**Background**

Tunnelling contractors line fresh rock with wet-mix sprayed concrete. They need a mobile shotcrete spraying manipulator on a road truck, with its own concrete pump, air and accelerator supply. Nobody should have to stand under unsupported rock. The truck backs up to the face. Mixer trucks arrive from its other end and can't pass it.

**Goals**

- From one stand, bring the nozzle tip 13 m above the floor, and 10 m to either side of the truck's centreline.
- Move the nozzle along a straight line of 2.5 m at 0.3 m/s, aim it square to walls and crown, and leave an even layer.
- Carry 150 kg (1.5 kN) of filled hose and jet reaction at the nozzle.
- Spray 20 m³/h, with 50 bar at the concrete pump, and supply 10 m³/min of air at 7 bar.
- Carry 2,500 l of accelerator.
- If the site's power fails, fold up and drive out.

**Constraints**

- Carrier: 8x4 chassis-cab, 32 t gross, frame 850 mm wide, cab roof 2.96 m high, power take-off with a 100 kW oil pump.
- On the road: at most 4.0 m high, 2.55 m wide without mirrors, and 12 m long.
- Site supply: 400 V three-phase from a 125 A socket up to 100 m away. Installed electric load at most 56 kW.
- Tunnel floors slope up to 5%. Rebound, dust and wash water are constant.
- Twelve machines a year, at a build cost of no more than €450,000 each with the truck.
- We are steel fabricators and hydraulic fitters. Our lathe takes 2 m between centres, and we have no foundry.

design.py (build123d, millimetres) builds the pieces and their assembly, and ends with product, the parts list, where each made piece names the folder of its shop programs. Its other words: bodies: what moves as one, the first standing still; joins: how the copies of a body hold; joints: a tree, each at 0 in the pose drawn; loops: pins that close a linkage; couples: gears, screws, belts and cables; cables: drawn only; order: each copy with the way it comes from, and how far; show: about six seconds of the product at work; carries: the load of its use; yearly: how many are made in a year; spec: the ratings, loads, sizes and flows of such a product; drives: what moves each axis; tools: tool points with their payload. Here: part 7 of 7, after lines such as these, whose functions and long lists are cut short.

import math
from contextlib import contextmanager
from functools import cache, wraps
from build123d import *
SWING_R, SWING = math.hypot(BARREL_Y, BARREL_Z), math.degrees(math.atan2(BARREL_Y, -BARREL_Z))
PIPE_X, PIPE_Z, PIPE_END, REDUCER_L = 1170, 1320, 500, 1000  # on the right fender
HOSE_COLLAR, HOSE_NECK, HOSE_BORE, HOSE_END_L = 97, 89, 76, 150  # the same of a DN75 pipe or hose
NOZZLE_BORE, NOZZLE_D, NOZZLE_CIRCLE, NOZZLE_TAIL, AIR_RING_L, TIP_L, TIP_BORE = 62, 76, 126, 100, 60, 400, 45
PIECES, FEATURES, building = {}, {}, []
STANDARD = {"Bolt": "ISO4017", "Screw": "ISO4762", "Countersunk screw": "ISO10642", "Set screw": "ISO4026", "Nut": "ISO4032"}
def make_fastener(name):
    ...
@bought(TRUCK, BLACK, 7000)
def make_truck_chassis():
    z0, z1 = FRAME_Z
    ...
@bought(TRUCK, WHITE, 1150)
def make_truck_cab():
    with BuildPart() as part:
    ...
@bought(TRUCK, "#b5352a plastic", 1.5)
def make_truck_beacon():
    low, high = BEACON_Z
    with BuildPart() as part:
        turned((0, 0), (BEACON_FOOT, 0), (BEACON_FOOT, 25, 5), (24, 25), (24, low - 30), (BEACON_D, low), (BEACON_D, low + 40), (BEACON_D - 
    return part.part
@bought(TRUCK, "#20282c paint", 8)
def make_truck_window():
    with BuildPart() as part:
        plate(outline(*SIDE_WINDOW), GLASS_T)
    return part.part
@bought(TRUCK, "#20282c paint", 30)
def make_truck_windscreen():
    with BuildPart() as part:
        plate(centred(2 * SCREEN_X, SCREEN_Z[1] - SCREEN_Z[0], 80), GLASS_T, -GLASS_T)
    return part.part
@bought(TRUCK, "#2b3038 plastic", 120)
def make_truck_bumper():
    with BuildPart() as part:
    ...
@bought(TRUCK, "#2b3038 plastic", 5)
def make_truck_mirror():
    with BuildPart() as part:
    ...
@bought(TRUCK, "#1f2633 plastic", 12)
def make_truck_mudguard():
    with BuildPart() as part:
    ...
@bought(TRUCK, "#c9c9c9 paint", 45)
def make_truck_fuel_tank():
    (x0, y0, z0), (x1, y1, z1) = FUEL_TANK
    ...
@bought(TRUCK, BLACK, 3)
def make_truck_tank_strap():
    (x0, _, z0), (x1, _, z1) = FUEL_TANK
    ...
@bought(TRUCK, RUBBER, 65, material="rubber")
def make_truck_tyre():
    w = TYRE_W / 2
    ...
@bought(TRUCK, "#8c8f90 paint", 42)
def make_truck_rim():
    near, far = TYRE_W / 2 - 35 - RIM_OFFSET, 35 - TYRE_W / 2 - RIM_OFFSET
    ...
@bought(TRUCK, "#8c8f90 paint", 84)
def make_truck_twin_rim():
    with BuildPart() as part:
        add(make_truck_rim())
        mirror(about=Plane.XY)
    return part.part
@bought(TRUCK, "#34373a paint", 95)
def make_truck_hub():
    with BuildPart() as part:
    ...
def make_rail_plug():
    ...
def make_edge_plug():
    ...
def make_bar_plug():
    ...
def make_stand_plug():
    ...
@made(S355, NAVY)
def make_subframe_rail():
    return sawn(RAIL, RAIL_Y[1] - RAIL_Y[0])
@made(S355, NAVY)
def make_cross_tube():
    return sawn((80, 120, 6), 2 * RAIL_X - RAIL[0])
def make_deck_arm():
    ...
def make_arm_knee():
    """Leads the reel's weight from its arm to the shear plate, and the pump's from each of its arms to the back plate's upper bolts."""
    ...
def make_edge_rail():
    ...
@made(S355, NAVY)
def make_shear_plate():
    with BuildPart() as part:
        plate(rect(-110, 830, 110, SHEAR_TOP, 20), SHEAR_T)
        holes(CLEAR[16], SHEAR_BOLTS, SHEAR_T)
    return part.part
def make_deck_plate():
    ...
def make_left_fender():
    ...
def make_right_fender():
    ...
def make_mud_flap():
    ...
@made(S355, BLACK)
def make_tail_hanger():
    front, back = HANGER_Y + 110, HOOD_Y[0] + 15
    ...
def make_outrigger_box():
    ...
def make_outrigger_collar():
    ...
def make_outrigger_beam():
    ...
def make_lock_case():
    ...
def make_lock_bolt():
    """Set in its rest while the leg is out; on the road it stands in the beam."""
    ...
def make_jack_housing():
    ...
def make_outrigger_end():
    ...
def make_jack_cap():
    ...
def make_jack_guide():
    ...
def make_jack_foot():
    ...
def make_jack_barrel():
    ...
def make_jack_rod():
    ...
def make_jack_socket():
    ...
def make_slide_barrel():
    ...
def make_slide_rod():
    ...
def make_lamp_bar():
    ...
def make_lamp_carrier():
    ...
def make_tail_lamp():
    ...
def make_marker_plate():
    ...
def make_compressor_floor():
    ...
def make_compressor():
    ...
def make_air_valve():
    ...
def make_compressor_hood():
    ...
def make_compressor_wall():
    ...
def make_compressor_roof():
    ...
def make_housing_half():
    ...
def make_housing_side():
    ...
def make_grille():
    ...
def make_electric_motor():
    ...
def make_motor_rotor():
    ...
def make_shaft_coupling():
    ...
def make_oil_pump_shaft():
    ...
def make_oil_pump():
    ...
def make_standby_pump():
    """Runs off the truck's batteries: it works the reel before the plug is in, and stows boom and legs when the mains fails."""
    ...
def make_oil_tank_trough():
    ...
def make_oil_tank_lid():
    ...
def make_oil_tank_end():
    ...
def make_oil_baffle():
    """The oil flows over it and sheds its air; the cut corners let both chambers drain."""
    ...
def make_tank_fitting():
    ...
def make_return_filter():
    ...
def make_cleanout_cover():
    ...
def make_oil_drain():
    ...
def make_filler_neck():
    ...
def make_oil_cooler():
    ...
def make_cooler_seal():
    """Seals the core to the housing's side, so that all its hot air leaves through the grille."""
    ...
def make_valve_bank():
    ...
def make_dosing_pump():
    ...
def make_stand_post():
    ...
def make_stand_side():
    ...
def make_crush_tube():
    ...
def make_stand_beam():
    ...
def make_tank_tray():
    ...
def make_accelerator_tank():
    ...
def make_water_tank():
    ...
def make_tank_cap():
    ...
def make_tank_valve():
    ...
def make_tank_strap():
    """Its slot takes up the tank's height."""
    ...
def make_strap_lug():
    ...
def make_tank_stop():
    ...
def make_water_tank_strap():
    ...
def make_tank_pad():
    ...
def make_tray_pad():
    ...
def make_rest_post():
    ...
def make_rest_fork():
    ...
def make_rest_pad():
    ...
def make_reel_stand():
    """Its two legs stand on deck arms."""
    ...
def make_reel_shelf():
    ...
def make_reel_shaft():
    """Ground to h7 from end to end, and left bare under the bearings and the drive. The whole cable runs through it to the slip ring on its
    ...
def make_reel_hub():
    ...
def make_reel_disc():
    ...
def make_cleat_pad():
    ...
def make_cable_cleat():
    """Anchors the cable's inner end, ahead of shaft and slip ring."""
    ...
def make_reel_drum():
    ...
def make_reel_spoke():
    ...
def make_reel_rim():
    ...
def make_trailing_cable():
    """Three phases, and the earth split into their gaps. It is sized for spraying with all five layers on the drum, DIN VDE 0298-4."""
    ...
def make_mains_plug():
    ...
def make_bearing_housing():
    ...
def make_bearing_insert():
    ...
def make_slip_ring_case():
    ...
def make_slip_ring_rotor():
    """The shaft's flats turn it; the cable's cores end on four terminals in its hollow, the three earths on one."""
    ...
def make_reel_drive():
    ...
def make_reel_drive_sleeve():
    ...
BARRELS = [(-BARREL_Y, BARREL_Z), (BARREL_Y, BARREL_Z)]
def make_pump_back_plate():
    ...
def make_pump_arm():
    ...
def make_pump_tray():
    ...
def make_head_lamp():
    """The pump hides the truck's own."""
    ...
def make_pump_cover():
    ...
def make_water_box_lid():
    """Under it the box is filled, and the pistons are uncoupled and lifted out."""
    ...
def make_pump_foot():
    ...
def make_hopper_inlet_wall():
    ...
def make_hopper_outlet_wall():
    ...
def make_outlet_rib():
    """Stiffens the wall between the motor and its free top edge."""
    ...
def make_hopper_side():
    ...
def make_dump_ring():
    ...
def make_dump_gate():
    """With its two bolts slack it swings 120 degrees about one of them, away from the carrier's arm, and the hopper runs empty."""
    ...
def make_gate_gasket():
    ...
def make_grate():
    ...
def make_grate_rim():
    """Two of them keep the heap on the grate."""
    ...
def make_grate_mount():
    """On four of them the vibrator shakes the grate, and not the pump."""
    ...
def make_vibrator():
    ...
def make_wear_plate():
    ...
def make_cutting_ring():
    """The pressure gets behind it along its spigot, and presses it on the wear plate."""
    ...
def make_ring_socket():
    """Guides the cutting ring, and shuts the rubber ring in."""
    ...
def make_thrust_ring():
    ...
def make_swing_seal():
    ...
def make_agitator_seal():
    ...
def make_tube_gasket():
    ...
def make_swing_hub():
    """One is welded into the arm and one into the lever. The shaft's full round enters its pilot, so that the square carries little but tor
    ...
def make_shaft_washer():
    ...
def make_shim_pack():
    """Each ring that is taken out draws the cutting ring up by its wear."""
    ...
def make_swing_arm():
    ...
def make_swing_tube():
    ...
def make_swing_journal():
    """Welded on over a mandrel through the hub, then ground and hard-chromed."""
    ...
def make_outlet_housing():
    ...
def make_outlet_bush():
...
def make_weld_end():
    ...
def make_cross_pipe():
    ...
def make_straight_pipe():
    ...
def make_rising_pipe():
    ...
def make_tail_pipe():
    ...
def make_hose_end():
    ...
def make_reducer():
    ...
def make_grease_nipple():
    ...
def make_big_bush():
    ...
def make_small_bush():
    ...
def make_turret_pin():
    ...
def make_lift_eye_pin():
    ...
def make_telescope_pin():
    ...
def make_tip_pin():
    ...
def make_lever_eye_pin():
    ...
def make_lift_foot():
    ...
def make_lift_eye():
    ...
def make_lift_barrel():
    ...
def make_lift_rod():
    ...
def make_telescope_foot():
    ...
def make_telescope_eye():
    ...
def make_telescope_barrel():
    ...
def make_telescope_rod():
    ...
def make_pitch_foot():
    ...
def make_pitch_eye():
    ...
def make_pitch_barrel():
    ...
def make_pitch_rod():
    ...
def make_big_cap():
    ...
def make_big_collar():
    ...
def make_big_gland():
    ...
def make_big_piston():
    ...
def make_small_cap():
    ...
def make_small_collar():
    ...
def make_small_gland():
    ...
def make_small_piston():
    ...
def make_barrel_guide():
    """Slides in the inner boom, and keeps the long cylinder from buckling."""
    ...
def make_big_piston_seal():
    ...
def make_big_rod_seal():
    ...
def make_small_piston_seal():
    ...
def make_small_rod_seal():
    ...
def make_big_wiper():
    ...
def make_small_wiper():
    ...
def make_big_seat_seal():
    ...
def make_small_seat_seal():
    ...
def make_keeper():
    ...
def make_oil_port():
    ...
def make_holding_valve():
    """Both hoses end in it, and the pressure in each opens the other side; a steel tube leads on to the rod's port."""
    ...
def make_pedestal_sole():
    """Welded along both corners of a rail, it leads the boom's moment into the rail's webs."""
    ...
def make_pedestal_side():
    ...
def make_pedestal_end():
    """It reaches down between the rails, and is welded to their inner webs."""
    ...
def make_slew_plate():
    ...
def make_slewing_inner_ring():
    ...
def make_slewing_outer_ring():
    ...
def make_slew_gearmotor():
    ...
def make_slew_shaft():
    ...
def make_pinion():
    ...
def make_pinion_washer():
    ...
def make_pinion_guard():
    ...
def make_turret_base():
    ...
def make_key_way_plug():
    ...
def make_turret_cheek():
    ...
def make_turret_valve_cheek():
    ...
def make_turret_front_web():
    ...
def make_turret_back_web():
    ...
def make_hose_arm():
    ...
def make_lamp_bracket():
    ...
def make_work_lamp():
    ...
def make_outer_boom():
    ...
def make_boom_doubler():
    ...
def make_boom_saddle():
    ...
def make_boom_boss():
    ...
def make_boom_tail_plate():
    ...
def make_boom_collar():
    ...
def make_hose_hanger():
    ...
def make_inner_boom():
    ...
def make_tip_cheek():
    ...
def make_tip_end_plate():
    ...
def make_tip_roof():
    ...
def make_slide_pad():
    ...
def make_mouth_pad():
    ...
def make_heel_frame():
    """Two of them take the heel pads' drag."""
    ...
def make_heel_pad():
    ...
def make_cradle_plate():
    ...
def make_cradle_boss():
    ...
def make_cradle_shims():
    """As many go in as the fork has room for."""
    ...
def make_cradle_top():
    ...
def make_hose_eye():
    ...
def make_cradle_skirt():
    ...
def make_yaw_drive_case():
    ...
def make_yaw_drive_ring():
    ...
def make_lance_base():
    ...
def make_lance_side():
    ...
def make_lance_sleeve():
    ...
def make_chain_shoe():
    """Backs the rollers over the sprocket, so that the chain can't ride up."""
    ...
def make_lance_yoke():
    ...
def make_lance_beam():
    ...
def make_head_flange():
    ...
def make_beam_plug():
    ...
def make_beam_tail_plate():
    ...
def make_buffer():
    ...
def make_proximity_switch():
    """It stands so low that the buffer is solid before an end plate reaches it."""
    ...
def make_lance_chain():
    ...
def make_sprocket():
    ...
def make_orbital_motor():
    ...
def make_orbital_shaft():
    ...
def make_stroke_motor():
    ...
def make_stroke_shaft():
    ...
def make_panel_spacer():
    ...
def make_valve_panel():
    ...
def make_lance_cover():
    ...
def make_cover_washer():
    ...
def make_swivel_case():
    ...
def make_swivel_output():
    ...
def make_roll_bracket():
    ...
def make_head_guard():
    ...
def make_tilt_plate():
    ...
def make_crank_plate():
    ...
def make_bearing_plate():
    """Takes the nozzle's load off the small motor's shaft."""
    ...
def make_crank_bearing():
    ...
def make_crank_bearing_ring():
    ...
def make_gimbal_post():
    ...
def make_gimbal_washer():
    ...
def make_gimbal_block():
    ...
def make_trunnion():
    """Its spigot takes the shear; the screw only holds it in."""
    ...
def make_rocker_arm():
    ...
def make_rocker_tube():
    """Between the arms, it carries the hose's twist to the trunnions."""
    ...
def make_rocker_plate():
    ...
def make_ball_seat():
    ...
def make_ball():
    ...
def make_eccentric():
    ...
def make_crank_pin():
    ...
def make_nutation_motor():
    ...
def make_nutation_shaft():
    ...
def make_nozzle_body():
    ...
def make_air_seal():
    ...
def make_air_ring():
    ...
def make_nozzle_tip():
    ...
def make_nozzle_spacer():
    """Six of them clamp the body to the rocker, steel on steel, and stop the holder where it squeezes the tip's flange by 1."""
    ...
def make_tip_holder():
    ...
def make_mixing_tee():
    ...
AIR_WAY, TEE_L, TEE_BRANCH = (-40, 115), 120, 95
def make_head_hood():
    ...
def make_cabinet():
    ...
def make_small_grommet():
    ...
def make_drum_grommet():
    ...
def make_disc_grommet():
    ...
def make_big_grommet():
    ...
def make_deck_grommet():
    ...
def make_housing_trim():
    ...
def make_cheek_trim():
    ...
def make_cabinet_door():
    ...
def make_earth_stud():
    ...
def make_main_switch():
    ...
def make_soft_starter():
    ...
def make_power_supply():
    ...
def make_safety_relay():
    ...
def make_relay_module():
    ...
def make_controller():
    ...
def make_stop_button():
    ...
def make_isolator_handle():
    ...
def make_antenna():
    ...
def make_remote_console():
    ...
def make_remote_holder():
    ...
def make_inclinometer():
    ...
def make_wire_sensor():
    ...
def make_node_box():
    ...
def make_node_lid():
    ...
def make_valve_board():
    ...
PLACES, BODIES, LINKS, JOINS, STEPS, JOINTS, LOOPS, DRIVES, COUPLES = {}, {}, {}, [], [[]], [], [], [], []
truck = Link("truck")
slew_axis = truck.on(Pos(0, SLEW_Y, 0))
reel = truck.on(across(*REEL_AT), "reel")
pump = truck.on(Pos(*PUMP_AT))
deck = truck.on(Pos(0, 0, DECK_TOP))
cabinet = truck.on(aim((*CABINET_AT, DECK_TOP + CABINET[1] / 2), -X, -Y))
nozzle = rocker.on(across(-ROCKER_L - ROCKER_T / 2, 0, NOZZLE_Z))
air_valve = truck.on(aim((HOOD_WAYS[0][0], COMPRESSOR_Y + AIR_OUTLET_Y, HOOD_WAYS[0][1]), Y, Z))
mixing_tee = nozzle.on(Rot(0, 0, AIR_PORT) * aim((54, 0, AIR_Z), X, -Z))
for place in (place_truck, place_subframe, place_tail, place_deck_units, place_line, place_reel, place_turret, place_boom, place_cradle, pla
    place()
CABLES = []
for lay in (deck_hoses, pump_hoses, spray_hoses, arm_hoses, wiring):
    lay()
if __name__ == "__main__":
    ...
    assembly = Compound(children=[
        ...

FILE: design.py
        *[at * make_deck_arm() for at in PLACES["Deck arm"]],  # Deck arm
        *[at * make_edge_rail() for at in PLACES["Edge rail"]],  # Edge rail
        *[at * make_arm_knee() for at in PLACES["Arm knee"]],  # Arm knee
        PLACES["Outrigger box"][0] * make_outrigger_box(),  # Outrigger box-1
        *[at * make_outrigger_collar() for at in PLACES["Outrigger collar"]],  # Outrigger collar
        PLACES["Compressor floor"][0] * make_compressor_floor(),  # Compressor floor-1
        PLACES["Lamp bar"][0] * make_lamp_bar(),  # Lamp bar-1
        *[at * make_lamp_carrier() for at in PLACES["Lamp carrier"]],  # Lamp carrier
        *[at * make_pedestal_sole() for at in PLACES["Pedestal sole"]],  # Pedestal sole
        *[at * make_pedestal_side() for at in PLACES["Pedestal side"]],  # Pedestal side
        *[at * make_pedestal_end() for at in PLACES["Pedestal end"]],  # Pedestal end
        PLACES["Slew plate"][0] * make_slew_plate(),  # Slew plate-1
        PLACES["Deck plate"][0] * make_deck_plate(),  # Deck plate-1
        *[at * make_tank_stop() for at in PLACES["Tank stop"]],  # Tank stop
        *[at * make_tank_pad() for at in PLACES["Tank pad"]],  # Tank pad
        PLACES["Right fender"][0] * make_right_fender(),  # Right fender-1
        PLACES["Left fender"][0] * make_left_fender(),  # Left fender-1
        *[at * make_reel_stand() for at in PLACES["Reel stand"]],  # Reel stand
        PLACES["Reel shelf"][0] * make_reel_shelf(),  # Reel shelf-1
        *[at * make_stand_post() for at in PLACES["Stand post"]],  # Stand post
        *[at * make_stand_side() for at in PLACES["Stand side"]],  # Stand side
        *[at * make_crush_tube() for at in PLACES["Crush tube"]],  # Crush tube
        *[at * make_stand_beam() for at in PLACES["Stand beam"]],  # Stand beam
        PLACES["Tank tray"][0] * make_tank_tray(),  # Tank tray-1
        *[at * make_rest_post() for at in PLACES["Rest post"]],  # Rest post
        PLACES["Rest fork"][0] * make_rest_fork(),  # Rest fork-1
        PLACES["Rest pad"][0] * make_rest_pad(),  # Rest pad-1
        *[at * make_stand_plug() for at in PLACES["Stand plug"]],  # Stand plug
        *[at * make_strap_lug() for at in PLACES["Strap lug"]],  # Strap lug
        *[at * make_tray_pad() for at in PLACES["Tray pad"]],  # Tray pad
        *[at * make_edge_plug() for at in PLACES["Edge plug"]],  # Edge plug
        *[at * make_bar_plug() for at in PLACES["Bar plug"]],  # Bar plug
        *[at * make_rail_plug() for at in PLACES["Rail plug"]],  # Rail plug
        *[at * make_fastener("Bolt M16x40") for at in PLACES["Bolt M16x40"]],  # Bolt M16x40
        *[at * make_mud_flap() for at in PLACES["Mud flap"]],  # Mud flap
        *[at * make_fastener("Bolt M8x12") for at in PLACES["Bolt M8x12"]],  # Bolt M8x12
        *[at * make_tail_lamp() for at in PLACES["Tail lamp"]],  # Tail lamp
        *[at * make_fastener("Screw M6x10") for at in PLACES["Screw M6x10"]],  # Screw M6x10
        *[at * make_marker_plate() for at in PLACES["Marker plate"]],  # Marker plate
        *[at * make_outrigger_beam() for at in PLACES["Outrigger beam"]],  # Outrigger beam
        *[at * make_outrigger_end() for at in PLACES["Outrigger end"]],  # Outrigger end
        *[at * make_jack_housing() for at in PLACES["Jack housing"]],  # Jack housing
        *[at * make_jack_cap() for at in PLACES["Jack cap"]],  # Jack cap
        *[at * make_jack_guide() for at in PLACES["Jack guide"]],  # Jack guide
        *[at * make_jack_barrel() for at in PLACES["Jack barrel"]],  # Jack barrel
        *[at * make_jack_rod() for at in PLACES["Jack rod"]],  # Jack rod
        *[at * make_jack_socket() for at in PLACES["Jack socket"]],  # Jack socket
        *[at * make_fastener("Bolt M12x35") for at in PLACES["Bolt M12x35"]],  # Bolt M12x35
        *[at * make_jack_foot() for at in PLACES["Jack foot"]],  # Jack foot
        *[at * make_fastener("Countersunk screw M12x35") for at in PLACES["Countersunk screw M12x35"]],  # Countersunk screw M12x35
        *[at * make_slide_barrel() for at in PLACES["Slide barrel"]],  # Slide barrel
        *[at * make_slide_rod() for at in PLACES["Slide rod"]],  # Slide rod
        *[at * make_fastener("Bolt M16x270") for at in PLACES["Bolt M16x270"]],  # Bolt M16x270
        *[at * make_fastener("Nut M16") for at in PLACES["Nut M16"]],  # Nut M16
        *[at * make_lock_case() for at in PLACES["Lock case"]],  # Lock case
        *[at * make_lock_bolt() for at in PLACES["Lock bolt"]],  # Lock bolt
        PLACES["Compressor"][0] * make_compressor(),  # Compressor-1
        *[at * make_fastener("Bolt M12x30") for at in PLACES["Bolt M12x30"]],  # Bolt M12x30
        PLACES["Compressor hood"][0] * make_compressor_hood(),  # Compressor hood-1
        PLACES["Compressor wall"][0] * make_compressor_wall(),  # Compressor wall-1
        PLACES["Compressor roof"][0] * make_compressor_roof(),  # Compressor roof-1
        *[at * make_small_grommet() for at in PLACES["Small grommet"]],  # Small grommet
        *[at * make_stop_button() for at in PLACES["Stop button"]],  # Stop button
        *[at * make_fastener("Screw M5x12") for at in PLACES["Screw M5x12"]],  # Screw M5x12
        *[at * make_fastener("Nut M5") for at in PLACES["Nut M5"]],  # Nut M5
        PLACES["Air valve"][0] * make_air_valve(),  # Air valve-1
        *[at * make_fastener("Bolt M8x16") for at in PLACES["Bolt M8x16"]],  # Bolt M8x16
        *[at * make_deck_grommet() for at in PLACES["Deck grommet"]],  # Deck grommet
        PLACES["Electric motor"][0] * make_electric_motor(),  # Electric motor-1
        PLACES["Motor rotor"][0] * make_motor_rotor(),  # Motor rotor-1
        *[at * make_fastener("Bolt M20x55") for at in PLACES["Bolt M20x55"]],  # Bolt M20x55
        *[at * make_fastener("Nut M20") for at in PLACES["Nut M20"]],  # Nut M20
        PLACES["Shaft coupling"][0] * make_shaft_coupling(),  # Shaft coupling-1
        PLACES["Oil pump"][0] * make_oil_pump(),  # Oil pump-1
        PLACES["Oil pump shaft"][0] * make_oil_pump_shaft(),  # Oil pump shaft-1
        *[at * make_fastener("Screw M12x45") for at in PLACES["Screw M12x45"]],  # Screw M12x45
        PLACES["Oil tank trough"][0] * make_oil_tank_trough(),  # Oil tank trough-1
        PLACES["Oil baffle"][0] * make_oil_baffle(),  # Oil baffle-1
        *[at * make_tank_fitting() for at in PLACES["Tank fitting"]],  # Tank fitting
        PLACES["Oil drain"][0] * make_oil_drain(),  # Oil drain-1
        PLACES["Oil tank lid"][0] * make_oil_tank_lid(),  # Oil tank lid-1
        PLACES["Return filter"][0] * make_return_filter(),  # Return filter-1
        PLACES["Cleanout cover"][0] * make_cleanout_cover(),  # Cleanout cover-1
        PLACES["Filler neck"][0] * make_filler_neck(),  # Filler neck-1
        *[at * make_oil_tank_end() for at in PLACES["Oil tank end"]],  # Oil tank end
        PLACES["Oil cooler"][0] * make_oil_cooler(),  # Oil cooler-1
        PLACES["Cooler seal"][0] * make_cooler_seal(),  # Cooler seal-1
        PLACES["Standby pump"][0] * make_standby_pump(),  # Standby pump-1
        *[at * make_fastener("Screw M8x16") for at in PLACES["Screw M8x16"]],  # Screw M8x16
        *[at * make_valve_bank() for at in PLACES["Valve bank"]],  # Valve bank
        *[at * make_fastener("Screw M8x20") for at in PLACES["Screw M8x20"]],  # Screw M8x20
        *[at * make_housing_half() for at in PLACES["Housing half"]],  # Housing half
        *[at * make_housing_side() for at in PLACES["Housing side"]],  # Housing side
        *[at * make_housing_trim() for at in PLACES["Housing trim"]],  # Housing trim
        *[at * make_grille() for at in PLACES["Grille"]],  # Grille
        *[at * make_fastener("Screw M6x8") for at in PLACES["Screw M6x8"]],  # Screw M6x8
        PLACES["Cabinet"][0] * make_cabinet(),  # Cabinet-1
        PLACES["Main switch"][0] * make_main_switch(),  # Main switch-1
        PLACES["Soft starter"][0] * make_soft_starter(),  # Soft starter-1
        PLACES["Power supply"][0] * make_power_supply(),  # Power supply-1
        PLACES["Safety relay"][0] * make_safety_relay(),  # Safety relay-1
        PLACES["Relay module"][0] * make_relay_module(),  # Relay module-1
        PLACES["Controller"][0] * make_controller(),  # Controller-1
        *[at * make_valve_board() for at in PLACES["Valve board"]],  # Valve board
        *[at * make_fastener("Screw M3x8") for at in PLACES["Screw M3x8"]],  # Screw M3x8
        PLACES["Cabinet door"][0] * make_cabinet_door(),  # Cabinet door-1
        *[at * make_fastener("Screw M6x16") for at in PLACES["Screw M6x16"]],  # Screw M6x16
        *[at * make_fastener("Screw M5x10") for at in PLACES["Screw M5x10"]],  # Screw M5x10
        PLACES["Isolator handle"][0] * make_isolator_handle(),  # Isolator handle-1
        PLACES["Antenna"][0] * make_antenna(),  # Antenna-1
        PLACES["Earth stud"][0] * make_earth_stud(),  # Earth stud-1
        PLACES["Remote holder"][0] * make_remote_holder(),  # Remote holder-1
        PLACES["Remote console"][0] * make_remote_console(),  # Remote console-1
        PLACES["Water tank"][0] * make_water_tank(),  # Water tank-1
        *[at * make_tank_cap() for at in PLACES["Tank cap"]],  # Tank cap
        *[at * make_water_tank_strap() for at in PLACES["Water tank strap"]],  # Water tank strap
        *[at * make_tank_valve() for at in PLACES["Tank valve"]],  # Tank valve
        *[at * make_accelerator_tank() for at in PLACES["Accelerator tank"]],  # Accelerator tank
        *[at * make_tank_strap() for at in PLACES["Tank strap"]],  # Tank strap
        *[at * make_fastener("Bolt M10x16") for at in PLACES["Bolt M10x16"]],  # Bolt M10x16
        *[at * make_fastener("Bolt M10x100") for at in PLACES["Bolt M10x100"]],  # Bolt M10x100
        *[at * make_fastener("Nut M10") for at in PLACES["Nut M10"]],  # Nut M10
        PLACES["Dosing pump"][0] * make_dosing_pump(),  # Dosing pump-1
        *[at * make_clamp_foot() for at in PLACES["Clamp foot"]],  # Clamp foot
        *[at * make_clamp_base() for at in PLACES["Clamp base"]],  # Clamp base
        *[at * make_straight_pipe() for at in PLACES["Straight pipe"]],  # Straight pipe
        *[at * make_weld_end() for at in PLACES["Weld end"]],  # Weld end
        *[at * make_coupling_shell() for at in PLACES["Coupling shell"]],  # Coupling shell
        *[at * make_fastener("Screw M12x35") for at in PLACES["Screw M12x35"]],  # Screw M12x35
        *[at * make_elbow() for at in PLACES["Elbow"]],  # Elbow
        PLACES["Rising pipe"][0] * make_rising_pipe(),  # Rising pipe-1
        PLACES["Tail pipe"][0] * make_tail_pipe(),  # Tail pipe-1
        PLACES["Reducer"][0] * make_reducer(),  # Reducer-1
        *[at * make_hose_end() for at in PLACES["Hose end"]],  # Hose end
        *[at * make_hose_shell() for at in PLACES["Hose shell"]],  # Hose shell
        *[at * make_clamp_cap() for at in PLACES["Clamp cap"]],  # Clamp cap
        PLACES["Pump back plate"][0] * make_pump_back_plate(),  # Pump back plate-1
        *[at * make_pump_arm() for at in PLACES["Pump arm"]],  # Pump arm
        PLACES["Pump tray"][0] * make_pump_tray(),  # Pump tray-1
        *[at * make_head_lamp() for at in PLACES["Head lamp"]],  # Head lamp
        *[at * make_fastener("Bolt M20x45") for at in PLACES["Bolt M20x45"]],  # Bolt M20x45
        PLACES["Hopper inlet wall"][0] * make_hopper_inlet_wall(),  # Hopper inlet wall-1
        PLACES["Swing boss"][0] * make_swing_boss(),  # Swing boss-1
        *[at * make_anchor_post() for at in PLACES["Anchor post"]],  # Anchor post

        *[at * make_anchor_shelf() for at in PLACES["Anchor shelf"]],  # Anchor shelf
        *[at * make_hopper_side() for at in PLACES["Hopper side"]],  # Hopper side
        PLACES["Hopper outlet wall"][0] * make_hopper_outlet_wall(),  # Hopper outlet wall-1
        PLACES["Outlet rib"][0] * make_outlet_rib(),  # Outlet rib-1
        PLACES["Dump ring"][0] * make_dump_ring(),  # Dump ring-1
        *[at * make_pump_foot() for at in PLACES["Pump foot"]],  # Pump foot
        *[at * make_swing_bush() for at in PLACES["Swing bush"]],  # Swing bush
        *[at * make_grease_nipple() for at in PLACES["Grease nipple"]],  # Grease nipple
        PLACES["Wear plate"][0] * make_wear_plate(),  # Wear plate-1
        PLACES["Swing arm"][0] * make_swing_arm(),  # Swing arm-1
        *[at * make_swing_hub() for at in PLACES["Swing hub"]],  # Swing hub
        PLACES["Ring socket"][0] * make_ring_socket(),  # Ring socket-1
        PLACES["Swing tube"][0] * make_swing_tube(),  # Swing tube-1
        PLACES["Swing journal"][0] * make_swing_journal(),  # Swing journal-1
        PLACES["Thrust ring"][0] * make_thrust_ring(),  # Thrust ring-1
        PLACES["Cutting ring"][0] * make_cutting_ring(),  # Cutting ring-1
        PLACES["Swing seal"][0] * make_swing_seal(),  # Swing seal-1
        PLACES["Swing shaft"][0] * make_swing_shaft(),  # Swing shaft-1
        *[at * make_shaft_washer() for at in PLACES["Shaft washer"]],  # Shaft washer
        *[at * make_fastener("Set screw M12x25") for at in PLACES["Set screw M12x25"]],  # Set screw M12x25
        PLACES["Outlet housing"][0] * make_outlet_housing(),  # Outlet housing-1
        PLACES["Outlet bush"][0] * make_outlet_bush(),  # Outlet bush-1
        *[at * make_journal_seal() for at in PLACES["Journal seal"]],  # Journal seal
        PLACES["Agitator bar"][0] * make_agitator_bar(),  # Agitator bar-1
        *[at * make_paddle() for at in PLACES["Paddle"]],  # Paddle
        *[at * make_short_paddle() for at in PLACES["Short paddle"]],  # Short paddle
        *[at * make_agitator_hub() for at in PLACES["Agitator hub"]],  # Agitator hub
        *[at * make_agitator_seal() for at in PLACES["Agitator seal"]],  # Agitator seal
        PLACES["Agitator stub"][0] * make_agitator_stub(),  # Agitator stub-1
        *[at * make_fastener("Screw M8x25") for at in PLACES["Screw M8x25"]],  # Screw M8x25
        PLACES["Orbital motor"][0] * make_orbital_motor(),  # Orbital motor-1
        PLACES["Orbital shaft"][0] * make_orbital_shaft(),  # Orbital shaft-1
        PLACES["Swing lever"][0] * make_swing_lever(),  # Swing lever-1
        *[at * make_lever_pin() for at in PLACES["Lever pin"]],  # Lever pin
        PLACES["Shim pack"][0] * make_shim_pack(),  # Shim pack-1
        *[at * make_shift_barrel() for at in PLACES["Shift barrel"]],  # Shift barrel
        *[at * make_shift_rod() for at in PLACES["Shift rod"]],  # Shift rod
        *[at * make_eye_bush() for at in PLACES["Eye bush"]],  # Eye bush
        *[at * make_pivot_ring() for at in PLACES["Pivot ring"]],  # Pivot ring
        *[at * make_end_washer() for at in PLACES["End washer"]],  # End washer
        *[at * make_fastener("Bolt M10x20") for at in PLACES["Bolt M10x20"]],  # Bolt M10x20
        PLACES["Lever guard"][0] * make_lever_guard(),  # Lever guard-1
        *[at * make_guard_end() for at in PLACES["Guard end"]],  # Guard end
        *[at * make_tube_gasket() for at in PLACES["Tube gasket"]],  # Tube gasket
        *[at * make_delivery_tube() for at in PLACES["Delivery tube"]],  # Delivery tube
        *[at * make_delivery_flange() for at in PLACES["Delivery flange"]],  # Delivery flange
        *[at * make_fastener("Screw M16x40") for at in PLACES["Screw M16x40"]],  # Screw M16x40
        PLACES["Water box front"][0] * make_water_box_front(),  # Water box front-1
        PLACES["Water box trough"][0] * make_water_box_trough(),  # Water box trough-1
        PLACES["Water box web"][0] * make_water_box_web(),  # Water box web-1
        PLACES["Water box back"][0] * make_water_box_back(),  # Water box back-1
        PLACES["Drain plug"][0] * make_drain_plug(),  # Drain plug-1
        *[at * make_drive_barrel() for at in PLACES["Drive barrel"]],  # Drive barrel
        *[at * make_drive_rod() for at in PLACES["Drive rod"]],  # Drive rod
        *[at * make_fastener("Screw M16x50") for at in PLACES["Screw M16x50"]],  # Screw M16x50
        *[at * make_spacer_bar() for at in PLACES["Spacer bar"]],  # Spacer bar
        *[at * make_spacer_flange() for at in PLACES["Spacer flange"]],  # Spacer flange
        *[at * make_pump_piston() for at in PLACES["Pump piston"]],  # Pump piston
        *[at * make_pump_piston_seal() for at in PLACES["Pump piston seal"]],  # Pump piston seal
        PLACES["Dump gate"][0] * make_dump_gate(),  # Dump gate-1
        PLACES["Gate gasket"][0] * make_gate_gasket(),  # Gate gasket-1
        *[at * make_grate_mount() for at in PLACES["Grate mount"]],  # Grate mount
        PLACES["Grate"][0] * make_grate(),  # Grate-1
        *[at * make_grate_rim() for at in PLACES["Grate rim"]],  # Grate rim
        PLACES["Vibrator"][0] * make_vibrator(),  # Vibrator-1
        PLACES["Pump cover"][0] * make_pump_cover(),  # Pump cover-1
        *[at * make_fastener("Nut M8") for at in PLACES["Nut M8"]],  # Nut M8
        PLACES["Water box lid"][0] * make_water_box_lid(),  # Water box lid-1
        PLACES["Cross pipe"][0] * make_cross_pipe(),  # Cross pipe-1
        *[at * make_bearing_housing() for at in PLACES["Bearing housing"]],  # Bearing housing
        *[at * make_bearing_insert() for at in PLACES["Bearing insert"]],  # Bearing insert
        PLACES["Reel hub"][0] * make_reel_hub(),  # Reel hub-1
        PLACES["Reel shaft"][0] * make_reel_shaft(),  # Reel shaft-1
        PLACES["Reel drum"][0] * make_reel_drum(),  # Reel drum-1
        *[at * make_reel_disc() for at in PLACES["Reel disc"]],  # Reel disc
        PLACES["Cleat pad"][0] * make_cleat_pad(),  # Cleat pad-1
        *[at * make_reel_spoke() for at in PLACES["Reel spoke"]],  # Reel spoke
        *[at * make_reel_rim() for at in PLACES["Reel rim"]],  # Reel rim
        PLACES["Disc grommet"][0] * make_disc_grommet(),  # Disc grommet-1
        PLACES["Cable cleat"][0] * make_cable_cleat(),  # Cable cleat-1
        PLACES["Drum grommet"][0] * make_drum_grommet(),  # Drum grommet-1
        *[at * make_fastener("Set screw M10x10") for at in PLACES["Set screw M10x10"]],  # Set screw M10x10
        PLACES["Reel drive"][0] * make_reel_drive(),  # Reel drive-1
        PLACES["Reel drive sleeve"][0] * make_reel_drive_sleeve(),  # Reel drive sleeve-1
        PLACES["Slip ring case"][0] * make_slip_ring_case(),  # Slip ring case-1
        PLACES["Slip ring rotor"][0] * make_slip_ring_rotor(),  # Slip ring rotor-1
        PLACES["Trailing cable"][0] * make_trailing_cable(),  # Trailing cable-1
        PLACES["Mains plug"][0] * make_mains_plug(),  # Mains plug-1
        PLACES["Slewing inner ring"][0] * make_slewing_inner_ring(),  # Slewing inner ring-1
        PLACES["Slewing outer ring"][0] * make_slewing_outer_ring(),  # Slewing outer ring-1
        *[at * make_fastener("Screw M16x80") for at in PLACES["Screw M16x80"]],  # Screw M16x80
        PLACES["Slew gearmotor"][0] * make_slew_gearmotor(),  # Slew gearmotor-1
        PLACES["Slew shaft"][0] * make_slew_shaft(),  # Slew shaft-1
        *[at * make_fastener("Screw M12x40") for at in PLACES["Screw M12x40"]],  # Screw M12x40
        PLACES["Pinion"][0] * make_pinion(),  # Pinion-1
        PLACES["Pinion washer"][0] * make_pinion_washer(),  # Pinion washer-1
        PLACES["Pinion guard"][0] * make_pinion_guard(),  # Pinion guard-1
        PLACES["Turret base"][0] * make_turret_base(),  # Turret base-1
        PLACES["Turret cheek"][0] * make_turret_cheek(),  # Turret cheek-1
        PLACES["Turret valve cheek"][0] * make_turret_valve_cheek(),  # Turret valve cheek-1
        PLACES["Turret front web"][0] * make_turret_front_web(),  # Turret front web-1
        PLACES["Turret back web"][0] * make_turret_back_web(),  # Turret back web-1
        *[at * make_hose_arm() for at in PLACES["Hose arm"]],  # Hose arm
        PLACES["Lamp bracket"][0] * make_lamp_bracket(),  # Lamp bracket-1
        PLACES["Lift barrel"][0] * make_lift_barrel(),  # Lift barrel-1
        PLACES["Big cap"][0] * make_big_cap(),  # Big cap-1
        PLACES["Big collar"][0] * make_big_collar(),  # Big collar-1
        PLACES["Lift foot"][0] * make_lift_foot(),  # Lift foot-1
        *[at * make_oil_port() for at in PLACES["Oil port"]],  # Oil port
        *[at * make_big_bush() for at in PLACES["Big bush"]],  # Big bush
        PLACES["Lift rod"][0] * make_lift_rod(),  # Lift rod-1
        PLACES["Lift eye"][0] * make_lift_eye(),  # Lift eye-1
        PLACES["Big gland"][0] * make_big_gland(),  # Big gland-1
        *[at * make_big_piston_seal() for at in PLACES["Big piston seal"]],  # Big piston seal
        *[at * make_big_rod_seal() for at in PLACES["Big rod seal"]],  # Big rod seal
        PLACES["Big wiper"][0] * make_big_wiper(),  # Big wiper-1
        PLACES["Big piston"][0] * make_big_piston(),  # Big piston-1
        PLACES["Big seat seal"][0] * make_big_seat_seal(),  # Big seat seal-1
        *[at * make_fastener("Screw M20x70") for at in PLACES["Screw M20x70"]],  # Screw M20x70
        *[at * make_holding_valve() for at in PLACES["Holding valve"]],  # Holding valve
        *[at * make_turret_pin() for at in PLACES["Turret pin"]],  # Turret pin
        *[at * make_keeper() for at in PLACES["Keeper"]],  # Keeper
        *[at * make_fastener("Bolt M16x55") for at in PLACES["Bolt M16x55"]],  # Bolt M16x55
        PLACES["Key way plug"][0] * make_key_way_plug(),  # Key way plug-1
        PLACES["Cheek trim"][0] * make_cheek_trim(),  # Cheek trim-1
        *[at * make_node_box() for at in PLACES["Node box"]],  # Node box
        *[at * make_node_lid() for at in PLACES["Node lid"]],  # Node lid
        *[at * make_fastener("Screw M4x20") for at in PLACES["Screw M4x20"]],  # Screw M4x20
        *[at * make_work_lamp() for at in PLACES["Work lamp"]],  # Work lamp
        PLACES["Outer boom"][0] * make_outer_boom(),  # Outer boom-1
        PLACES["Boom doubler"][0] * make_boom_doubler(),  # Boom doubler-1
        *[at * make_hose_hanger() for at in PLACES["Hose hanger"]],  # Hose hanger
        PLACES["Boom collar"][0] * make_boom_collar(),  # Boom collar-1
        *[at * make_boom_saddle() for at in PLACES["Boom saddle"]],  # Boom saddle
        PLACES["Boom boss"][0] * make_boom_boss(),  # Boom boss-1
        PLACES["Boom tail plate"][0] * make_boom_tail_plate(),  # Boom tail plate-1
        PLACES["Inner boom"][0] * make_inner_boom(),  # Inner boom-1
        *[at * make_tip_cheek() for at in PLACES["Tip cheek"]],  # Tip cheek
        PLACES["Tip end plate"][0] * make_tip_end_plate(),  # Tip end plate-1
        *[at * make_tip_roof() for at in PLACES["Tip roof"]],  # Tip roof
        *[at * make_heel_frame() for at in PLACES["Heel frame"]],  # Heel frame
        PLACES["Telescope barrel"][0] * make_telescope_barrel(),  # Telescope barrel-1
        *[at * make_small_cap() for at in PLACES["Small cap"]],  # Small cap
        *[at * make_small_collar() for at in PLACES["Small collar"]],  # Small collar
        PLACES["Telescope foot"][0] * make_telescope_foot(),  # Telescope foot-1
        *[at * make_small_bush() for at in PLACES["Small bush"]],  # Small bush
        PLACES["Telescope rod"][0] * make_telescope_rod(),  # Telescope rod-1
        PLACES["Telescope eye"][0] * make_telescope_eye(),  # Telescope eye-1
        *[at * make_small_gland() for at in PLACES["Small gland"]],  # Small gland
        *[at * make_small_piston_seal() for at in PLACES["Small piston seal"]],  # Small piston seal
        *[at * make_small_rod_seal() for at in PLACES["Small rod seal"]],  # Small rod seal
        *[at * make_small_wiper() for at in PLACES["Small wiper"]],  # Small wiper
        PLACES["Barrel guide"][0] * make_barrel_guide(),  # Barrel guide-1
        *[at * make_small_piston() for at in PLACES["Small piston"]],  # Small piston
        *[at * make_small_seat_seal() for at in PLACES["Small seat seal"]],  # Small seat seal
        *[at * make_fastener("Screw M8x50") for at in PLACES["Screw M8x50"]],  # Screw M8x50
        *[at * make_tip_pin() for at in PLACES["Tip pin"]],  # Tip pin
        *[at * make_heel_pad() for at in PLACES["Heel pad"]],  # Heel pad
        *[at * make_fastener("Countersunk screw M6x16") for at in PLACES["Countersunk screw M6x16"]],  # Countersunk screw M6x16
        PLACES["Telescope pin"][0] * make_telescope_pin(),  # Telescope pin-1
        *[at * make_mouth_pad() for at in PLACES["Mouth pad"]],  # Mouth pad
        PLACES["Lift eye pin"][0] * make_lift_eye_pin(),  # Lift eye pin-1
        *[at * make_inclinometer() for at in PLACES["Inclinometer"]],  # Inclinometer
        PLACES["Wire sensor"][0] * make_wire_sensor(),  # Wire sensor-1
        PLACES["Cradle top"][0] * make_cradle_top(),  # Cradle top-1
        *[at * make_cradle_plate() for at in PLACES["Cradle plate"]],  # Cradle plate
        PLACES["Cradle boss"][0] * make_cradle_boss(),  # Cradle boss-1
        PLACES["Cradle skirt"][0] * make_cradle_skirt(),  # Cradle skirt-1
        PLACES["Hose eye"][0] * make_hose_eye(),  # Hose eye-1
        *[at * make_cradle_shims() for at in PLACES["Cradle shims"]],  # Cradle shims
        PLACES["Yaw drive case"][0] * make_yaw_drive_case(),  # Yaw drive case-1
        PLACES["Yaw drive ring"][0] * make_yaw_drive_ring(),  # Yaw drive ring-1
        *[at * make_fastener("Screw M16x45") for at in PLACES["Screw M16x45"]],  # Screw M16x45
        PLACES["Pitch barrel"][0] * make_pitch_barrel(),  # Pitch barrel-1
        PLACES["Pitch foot"][0] * make_pitch_foot(),  # Pitch foot-1
        PLACES["Pitch rod"][0] * make_pitch_rod(),  # Pitch rod-1
        PLACES["Pitch eye"][0] * make_pitch_eye(),  # Pitch eye-1
        *[at * make_fastener("Screw M8x40") for at in PLACES["Screw M8x40"]],  # Screw M8x40
        PLACES["Lever eye pin"][0] * make_lever_eye_pin(),  # Lever eye pin-1
        PLACES["Lance base"][0] * make_lance_base(),  # Lance base-1
        *[at * make_lance_side() for at in PLACES["Lance side"]],  # Lance side
        PLACES["Lance sleeve"][0] * make_lance_sleeve(),  # Lance sleeve-1
        PLACES["Chain shoe"][0] * make_chain_shoe(),  # Chain shoe-1
        *[at * make_lance_yoke() for at in PLACES["Lance yoke"]],  # Lance yoke
        *[at * make_slide_pad() for at in PLACES["Slide pad"]],  # Slide pad
        *[at * make_fastener("Bolt M16x45") for at in PLACES["Bolt M16x45"]],  # Bolt M16x45
        *[at * make_proximity_switch() for at in PLACES["Proximity switch"]],  # Proximity switch
        PLACES["Sprocket"][0] * make_sprocket(),  # Sprocket-1
        PLACES["Stroke motor"][0] * make_stroke_motor(),  # Stroke motor-1
        PLACES["Stroke shaft"][0] * make_stroke_shaft(),  # Stroke shaft-1
        *[at * make_fastener("Screw M12x30") for at in PLACES["Screw M12x30"]],  # Screw M12x30
        *[at * make_fastener("Screw M10x25") for at in PLACES["Screw M10x25"]],  # Screw M10x25
        PLACES["Lance beam"][0] * make_lance_beam(),  # Lance beam-1
        PLACES["Head flange"][0] * make_head_flange(),  # Head flange-1
        PLACES["Beam plug"][0] * make_beam_plug(),  # Beam plug-1
        PLACES["Lance chain"][0] * make_lance_chain(),  # Lance chain-1
        PLACES["Beam tail plate"][0] * make_beam_tail_plate(),  # Beam tail plate-1
        *[at * make_fastener("Bolt M10x35") for at in PLACES["Bolt M10x35"]],  # Bolt M10x35
        *[at * make_buffer() for at in PLACES["Buffer"]],  # Buffer
        *[at * make_panel_spacer() for at in PLACES["Panel spacer"]],  # Panel spacer
        PLACES["Valve panel"][0] * make_valve_panel(),  # Valve panel-1
        *[at * make_big_grommet() for at in PLACES["Big grommet"]],  # Big grommet
        *[at * make_fastener("Bolt M10x60") for at in PLACES["Bolt M10x60"]],  # Bolt M10x60
        PLACES["Lance cover"][0] * make_lance_cover(),  # Lance cover-1
        *[at * make_cover_washer() for at in PLACES["Cover washer"]],  # Cover washer
        *[at * make_fastener("Screw M6x12") for at in PLACES["Screw M6x12"]],  # Screw M6x12
        *[at * make_swivel_case() for at in PLACES["Swivel case"]],  # Swivel case
        *[at * make_swivel_output() for at in PLACES["Swivel output"]],  # Swivel output
        *[at * make_fastener("Screw M10x30") for at in PLACES["Screw M10x30"]],  # Screw M10x30
        PLACES["Roll bracket"][0] * make_roll_bracket(),  # Roll bracket-1
        PLACES["Head guard"][0] * make_head_guard(),  # Head guard-1
        PLACES["Tilt plate"][0] * make_tilt_plate(),  # Tilt plate-1
        PLACES["Crank plate"][0] * make_crank_plate(),  # Crank plate-1
        PLACES["Bearing plate"][0] * make_bearing_plate(),  # Bearing plate-1
        PLACES["Gimbal post"][0] * make_gimbal_post(),  # Gimbal post-1
        PLACES["Nutation motor"][0] * make_nutation_motor(),  # Nutation motor-1
        PLACES["Nutation shaft"][0] * make_nutation_shaft(),  # Nutation shaft-1
        PLACES["Crank bearing"][0] * make_crank_bearing(),  # Crank bearing-1
        PLACES["Crank bearing ring"][0] * make_crank_bearing_ring(),  # Crank bearing ring-1
        PLACES["Eccentric"][0] * make_eccentric(),  # Eccentric-1
        PLACES["Set screw M8x12"][0] * make_fastener("Set screw M8x12"),  # Set screw M8x12-1
        PLACES["Crank pin"][0] * make_crank_pin(),  # Crank pin-1
        PLACES["Gimbal block"][0] * make_gimbal_block(),  # Gimbal block-1
        PLACES["Gimbal washer"][0] * make_gimbal_washer(),  # Gimbal washer-1
        PLACES["Rocker plate"][0] * make_rocker_plate(),  # Rocker plate-1
        PLACES["Rocker tube"][0] * make_rocker_tube(),  # Rocker tube-1
        *[at * make_rocker_arm() for at in PLACES["Rocker arm"]],  # Rocker arm
        PLACES["Ball seat"][0] * make_ball_seat(),  # Ball seat-1
        PLACES["Ball"][0] * make_ball(),  # Ball-1
        *[at * make_trunnion() for at in PLACES["Trunnion"]],  # Trunnion
        PLACES["Nozzle body"][0] * make_nozzle_body(),  # Nozzle body-1
        *[at * make_nozzle_spacer() for at in PLACES["Nozzle spacer"]],  # Nozzle spacer
        *[at * make_air_seal() for at in PLACES["Air seal"]],  # Air seal
        PLACES["Air ring"][0] * make_air_ring(),  # Air ring-1
        PLACES["Nozzle tip"][0] * make_nozzle_tip(),  # Nozzle tip-1
        PLACES["Tip holder"][0] * make_tip_holder(),  # Tip holder-1
        PLACES["Head hood"][0] * make_head_hood(),  # Head hood-1
        PLACES["Mixing tee"][0] * make_mixing_tee(),  # Mixing tee-1
    ])

product = {
    "name": "Truck-mounted shotcrete robot",
    "yearly": 12,
    "pieces": {**PIECES, **{name: {"bought": f"{STANDARD[name.rpartition(' M')[0]]} M{name.rpartition(' M')[2]}"} for name in PLACES if name not in PIECES}},
    "bodies": BODIES,
    "joins": JOINS,
    "joints": JOINTS,
    "loops": LOOPS,
    "couples": COUPLES,
    "drives": DRIVES,
    "tools": [{"on": "Nozzle body-1", "at": nozzle.at(0, 0, 0), "payload_kg": 150}],  # filled hose and jet reaction
    "cables": CABLES,
    "order": STEPS[0],
    "show": [
        {"move": {"lift": 10, "pitch": -10, "telescope": 1500, "yaw": -28, "stroke": 1300, "roll": -15, "tilt": -28, "nutation": 1440,
                  "back pump piston": -450, "front pump piston": 450, "agitator": 360}, "seconds": 3},
        {"move": {"slew": -15, "lift": -5, "pitch": 5, "yaw": -13, "stroke": -400, "roll": 20, "nutation": 2880, "swing tube": -2 * SWING, "agitator": 720}, "seconds": 3},
    ],
    "carries": [{"on": ["Nozzle body-1"], "newtons": 1500}],
    "spec": {
        "grams": 19000000,
        "volts": 400,
        "watts": 56000,
        "flows": [
            {"of": "concrete", "bar": 50, "in": pump.at(-100, *BARRELS[1]), "out": truck.at(PIPE_X, PIPE_END - REDUCER_L - HOSE_END_L + 5, PIPE_Z),
             "open": {"swing tube": 0}, "shut": {"swing tube": -2 * SWING}, "bore": 70},
            {"of": "concrete", "bar": 7, "in": nozzle.at(0, 0, 5 - NOZZLE_TAIL - HOSE_END_L), "out": nozzle.at(0, 0, AIR_RING_L + TIP_L), "bore": 40},
            {"of": "air", "bar": 7, "in": mixing_tee.at(0, 0, TEE_L - 5), "out": nozzle.at(0, 0, AIR_RING_L + TIP_L), "bore": 4},
        ],
        "loads": [{"in": f"{name} barrel-1", "bar": 210} for name in ("Lift", "Telescope", "Pitch")]
        + [{"in": name, "bar": 62.5} for name in ("Delivery tube-1", "Delivery tube-2", "Straight pipe-1", "Tail pipe-1")],  # with the line blocked
    },
}
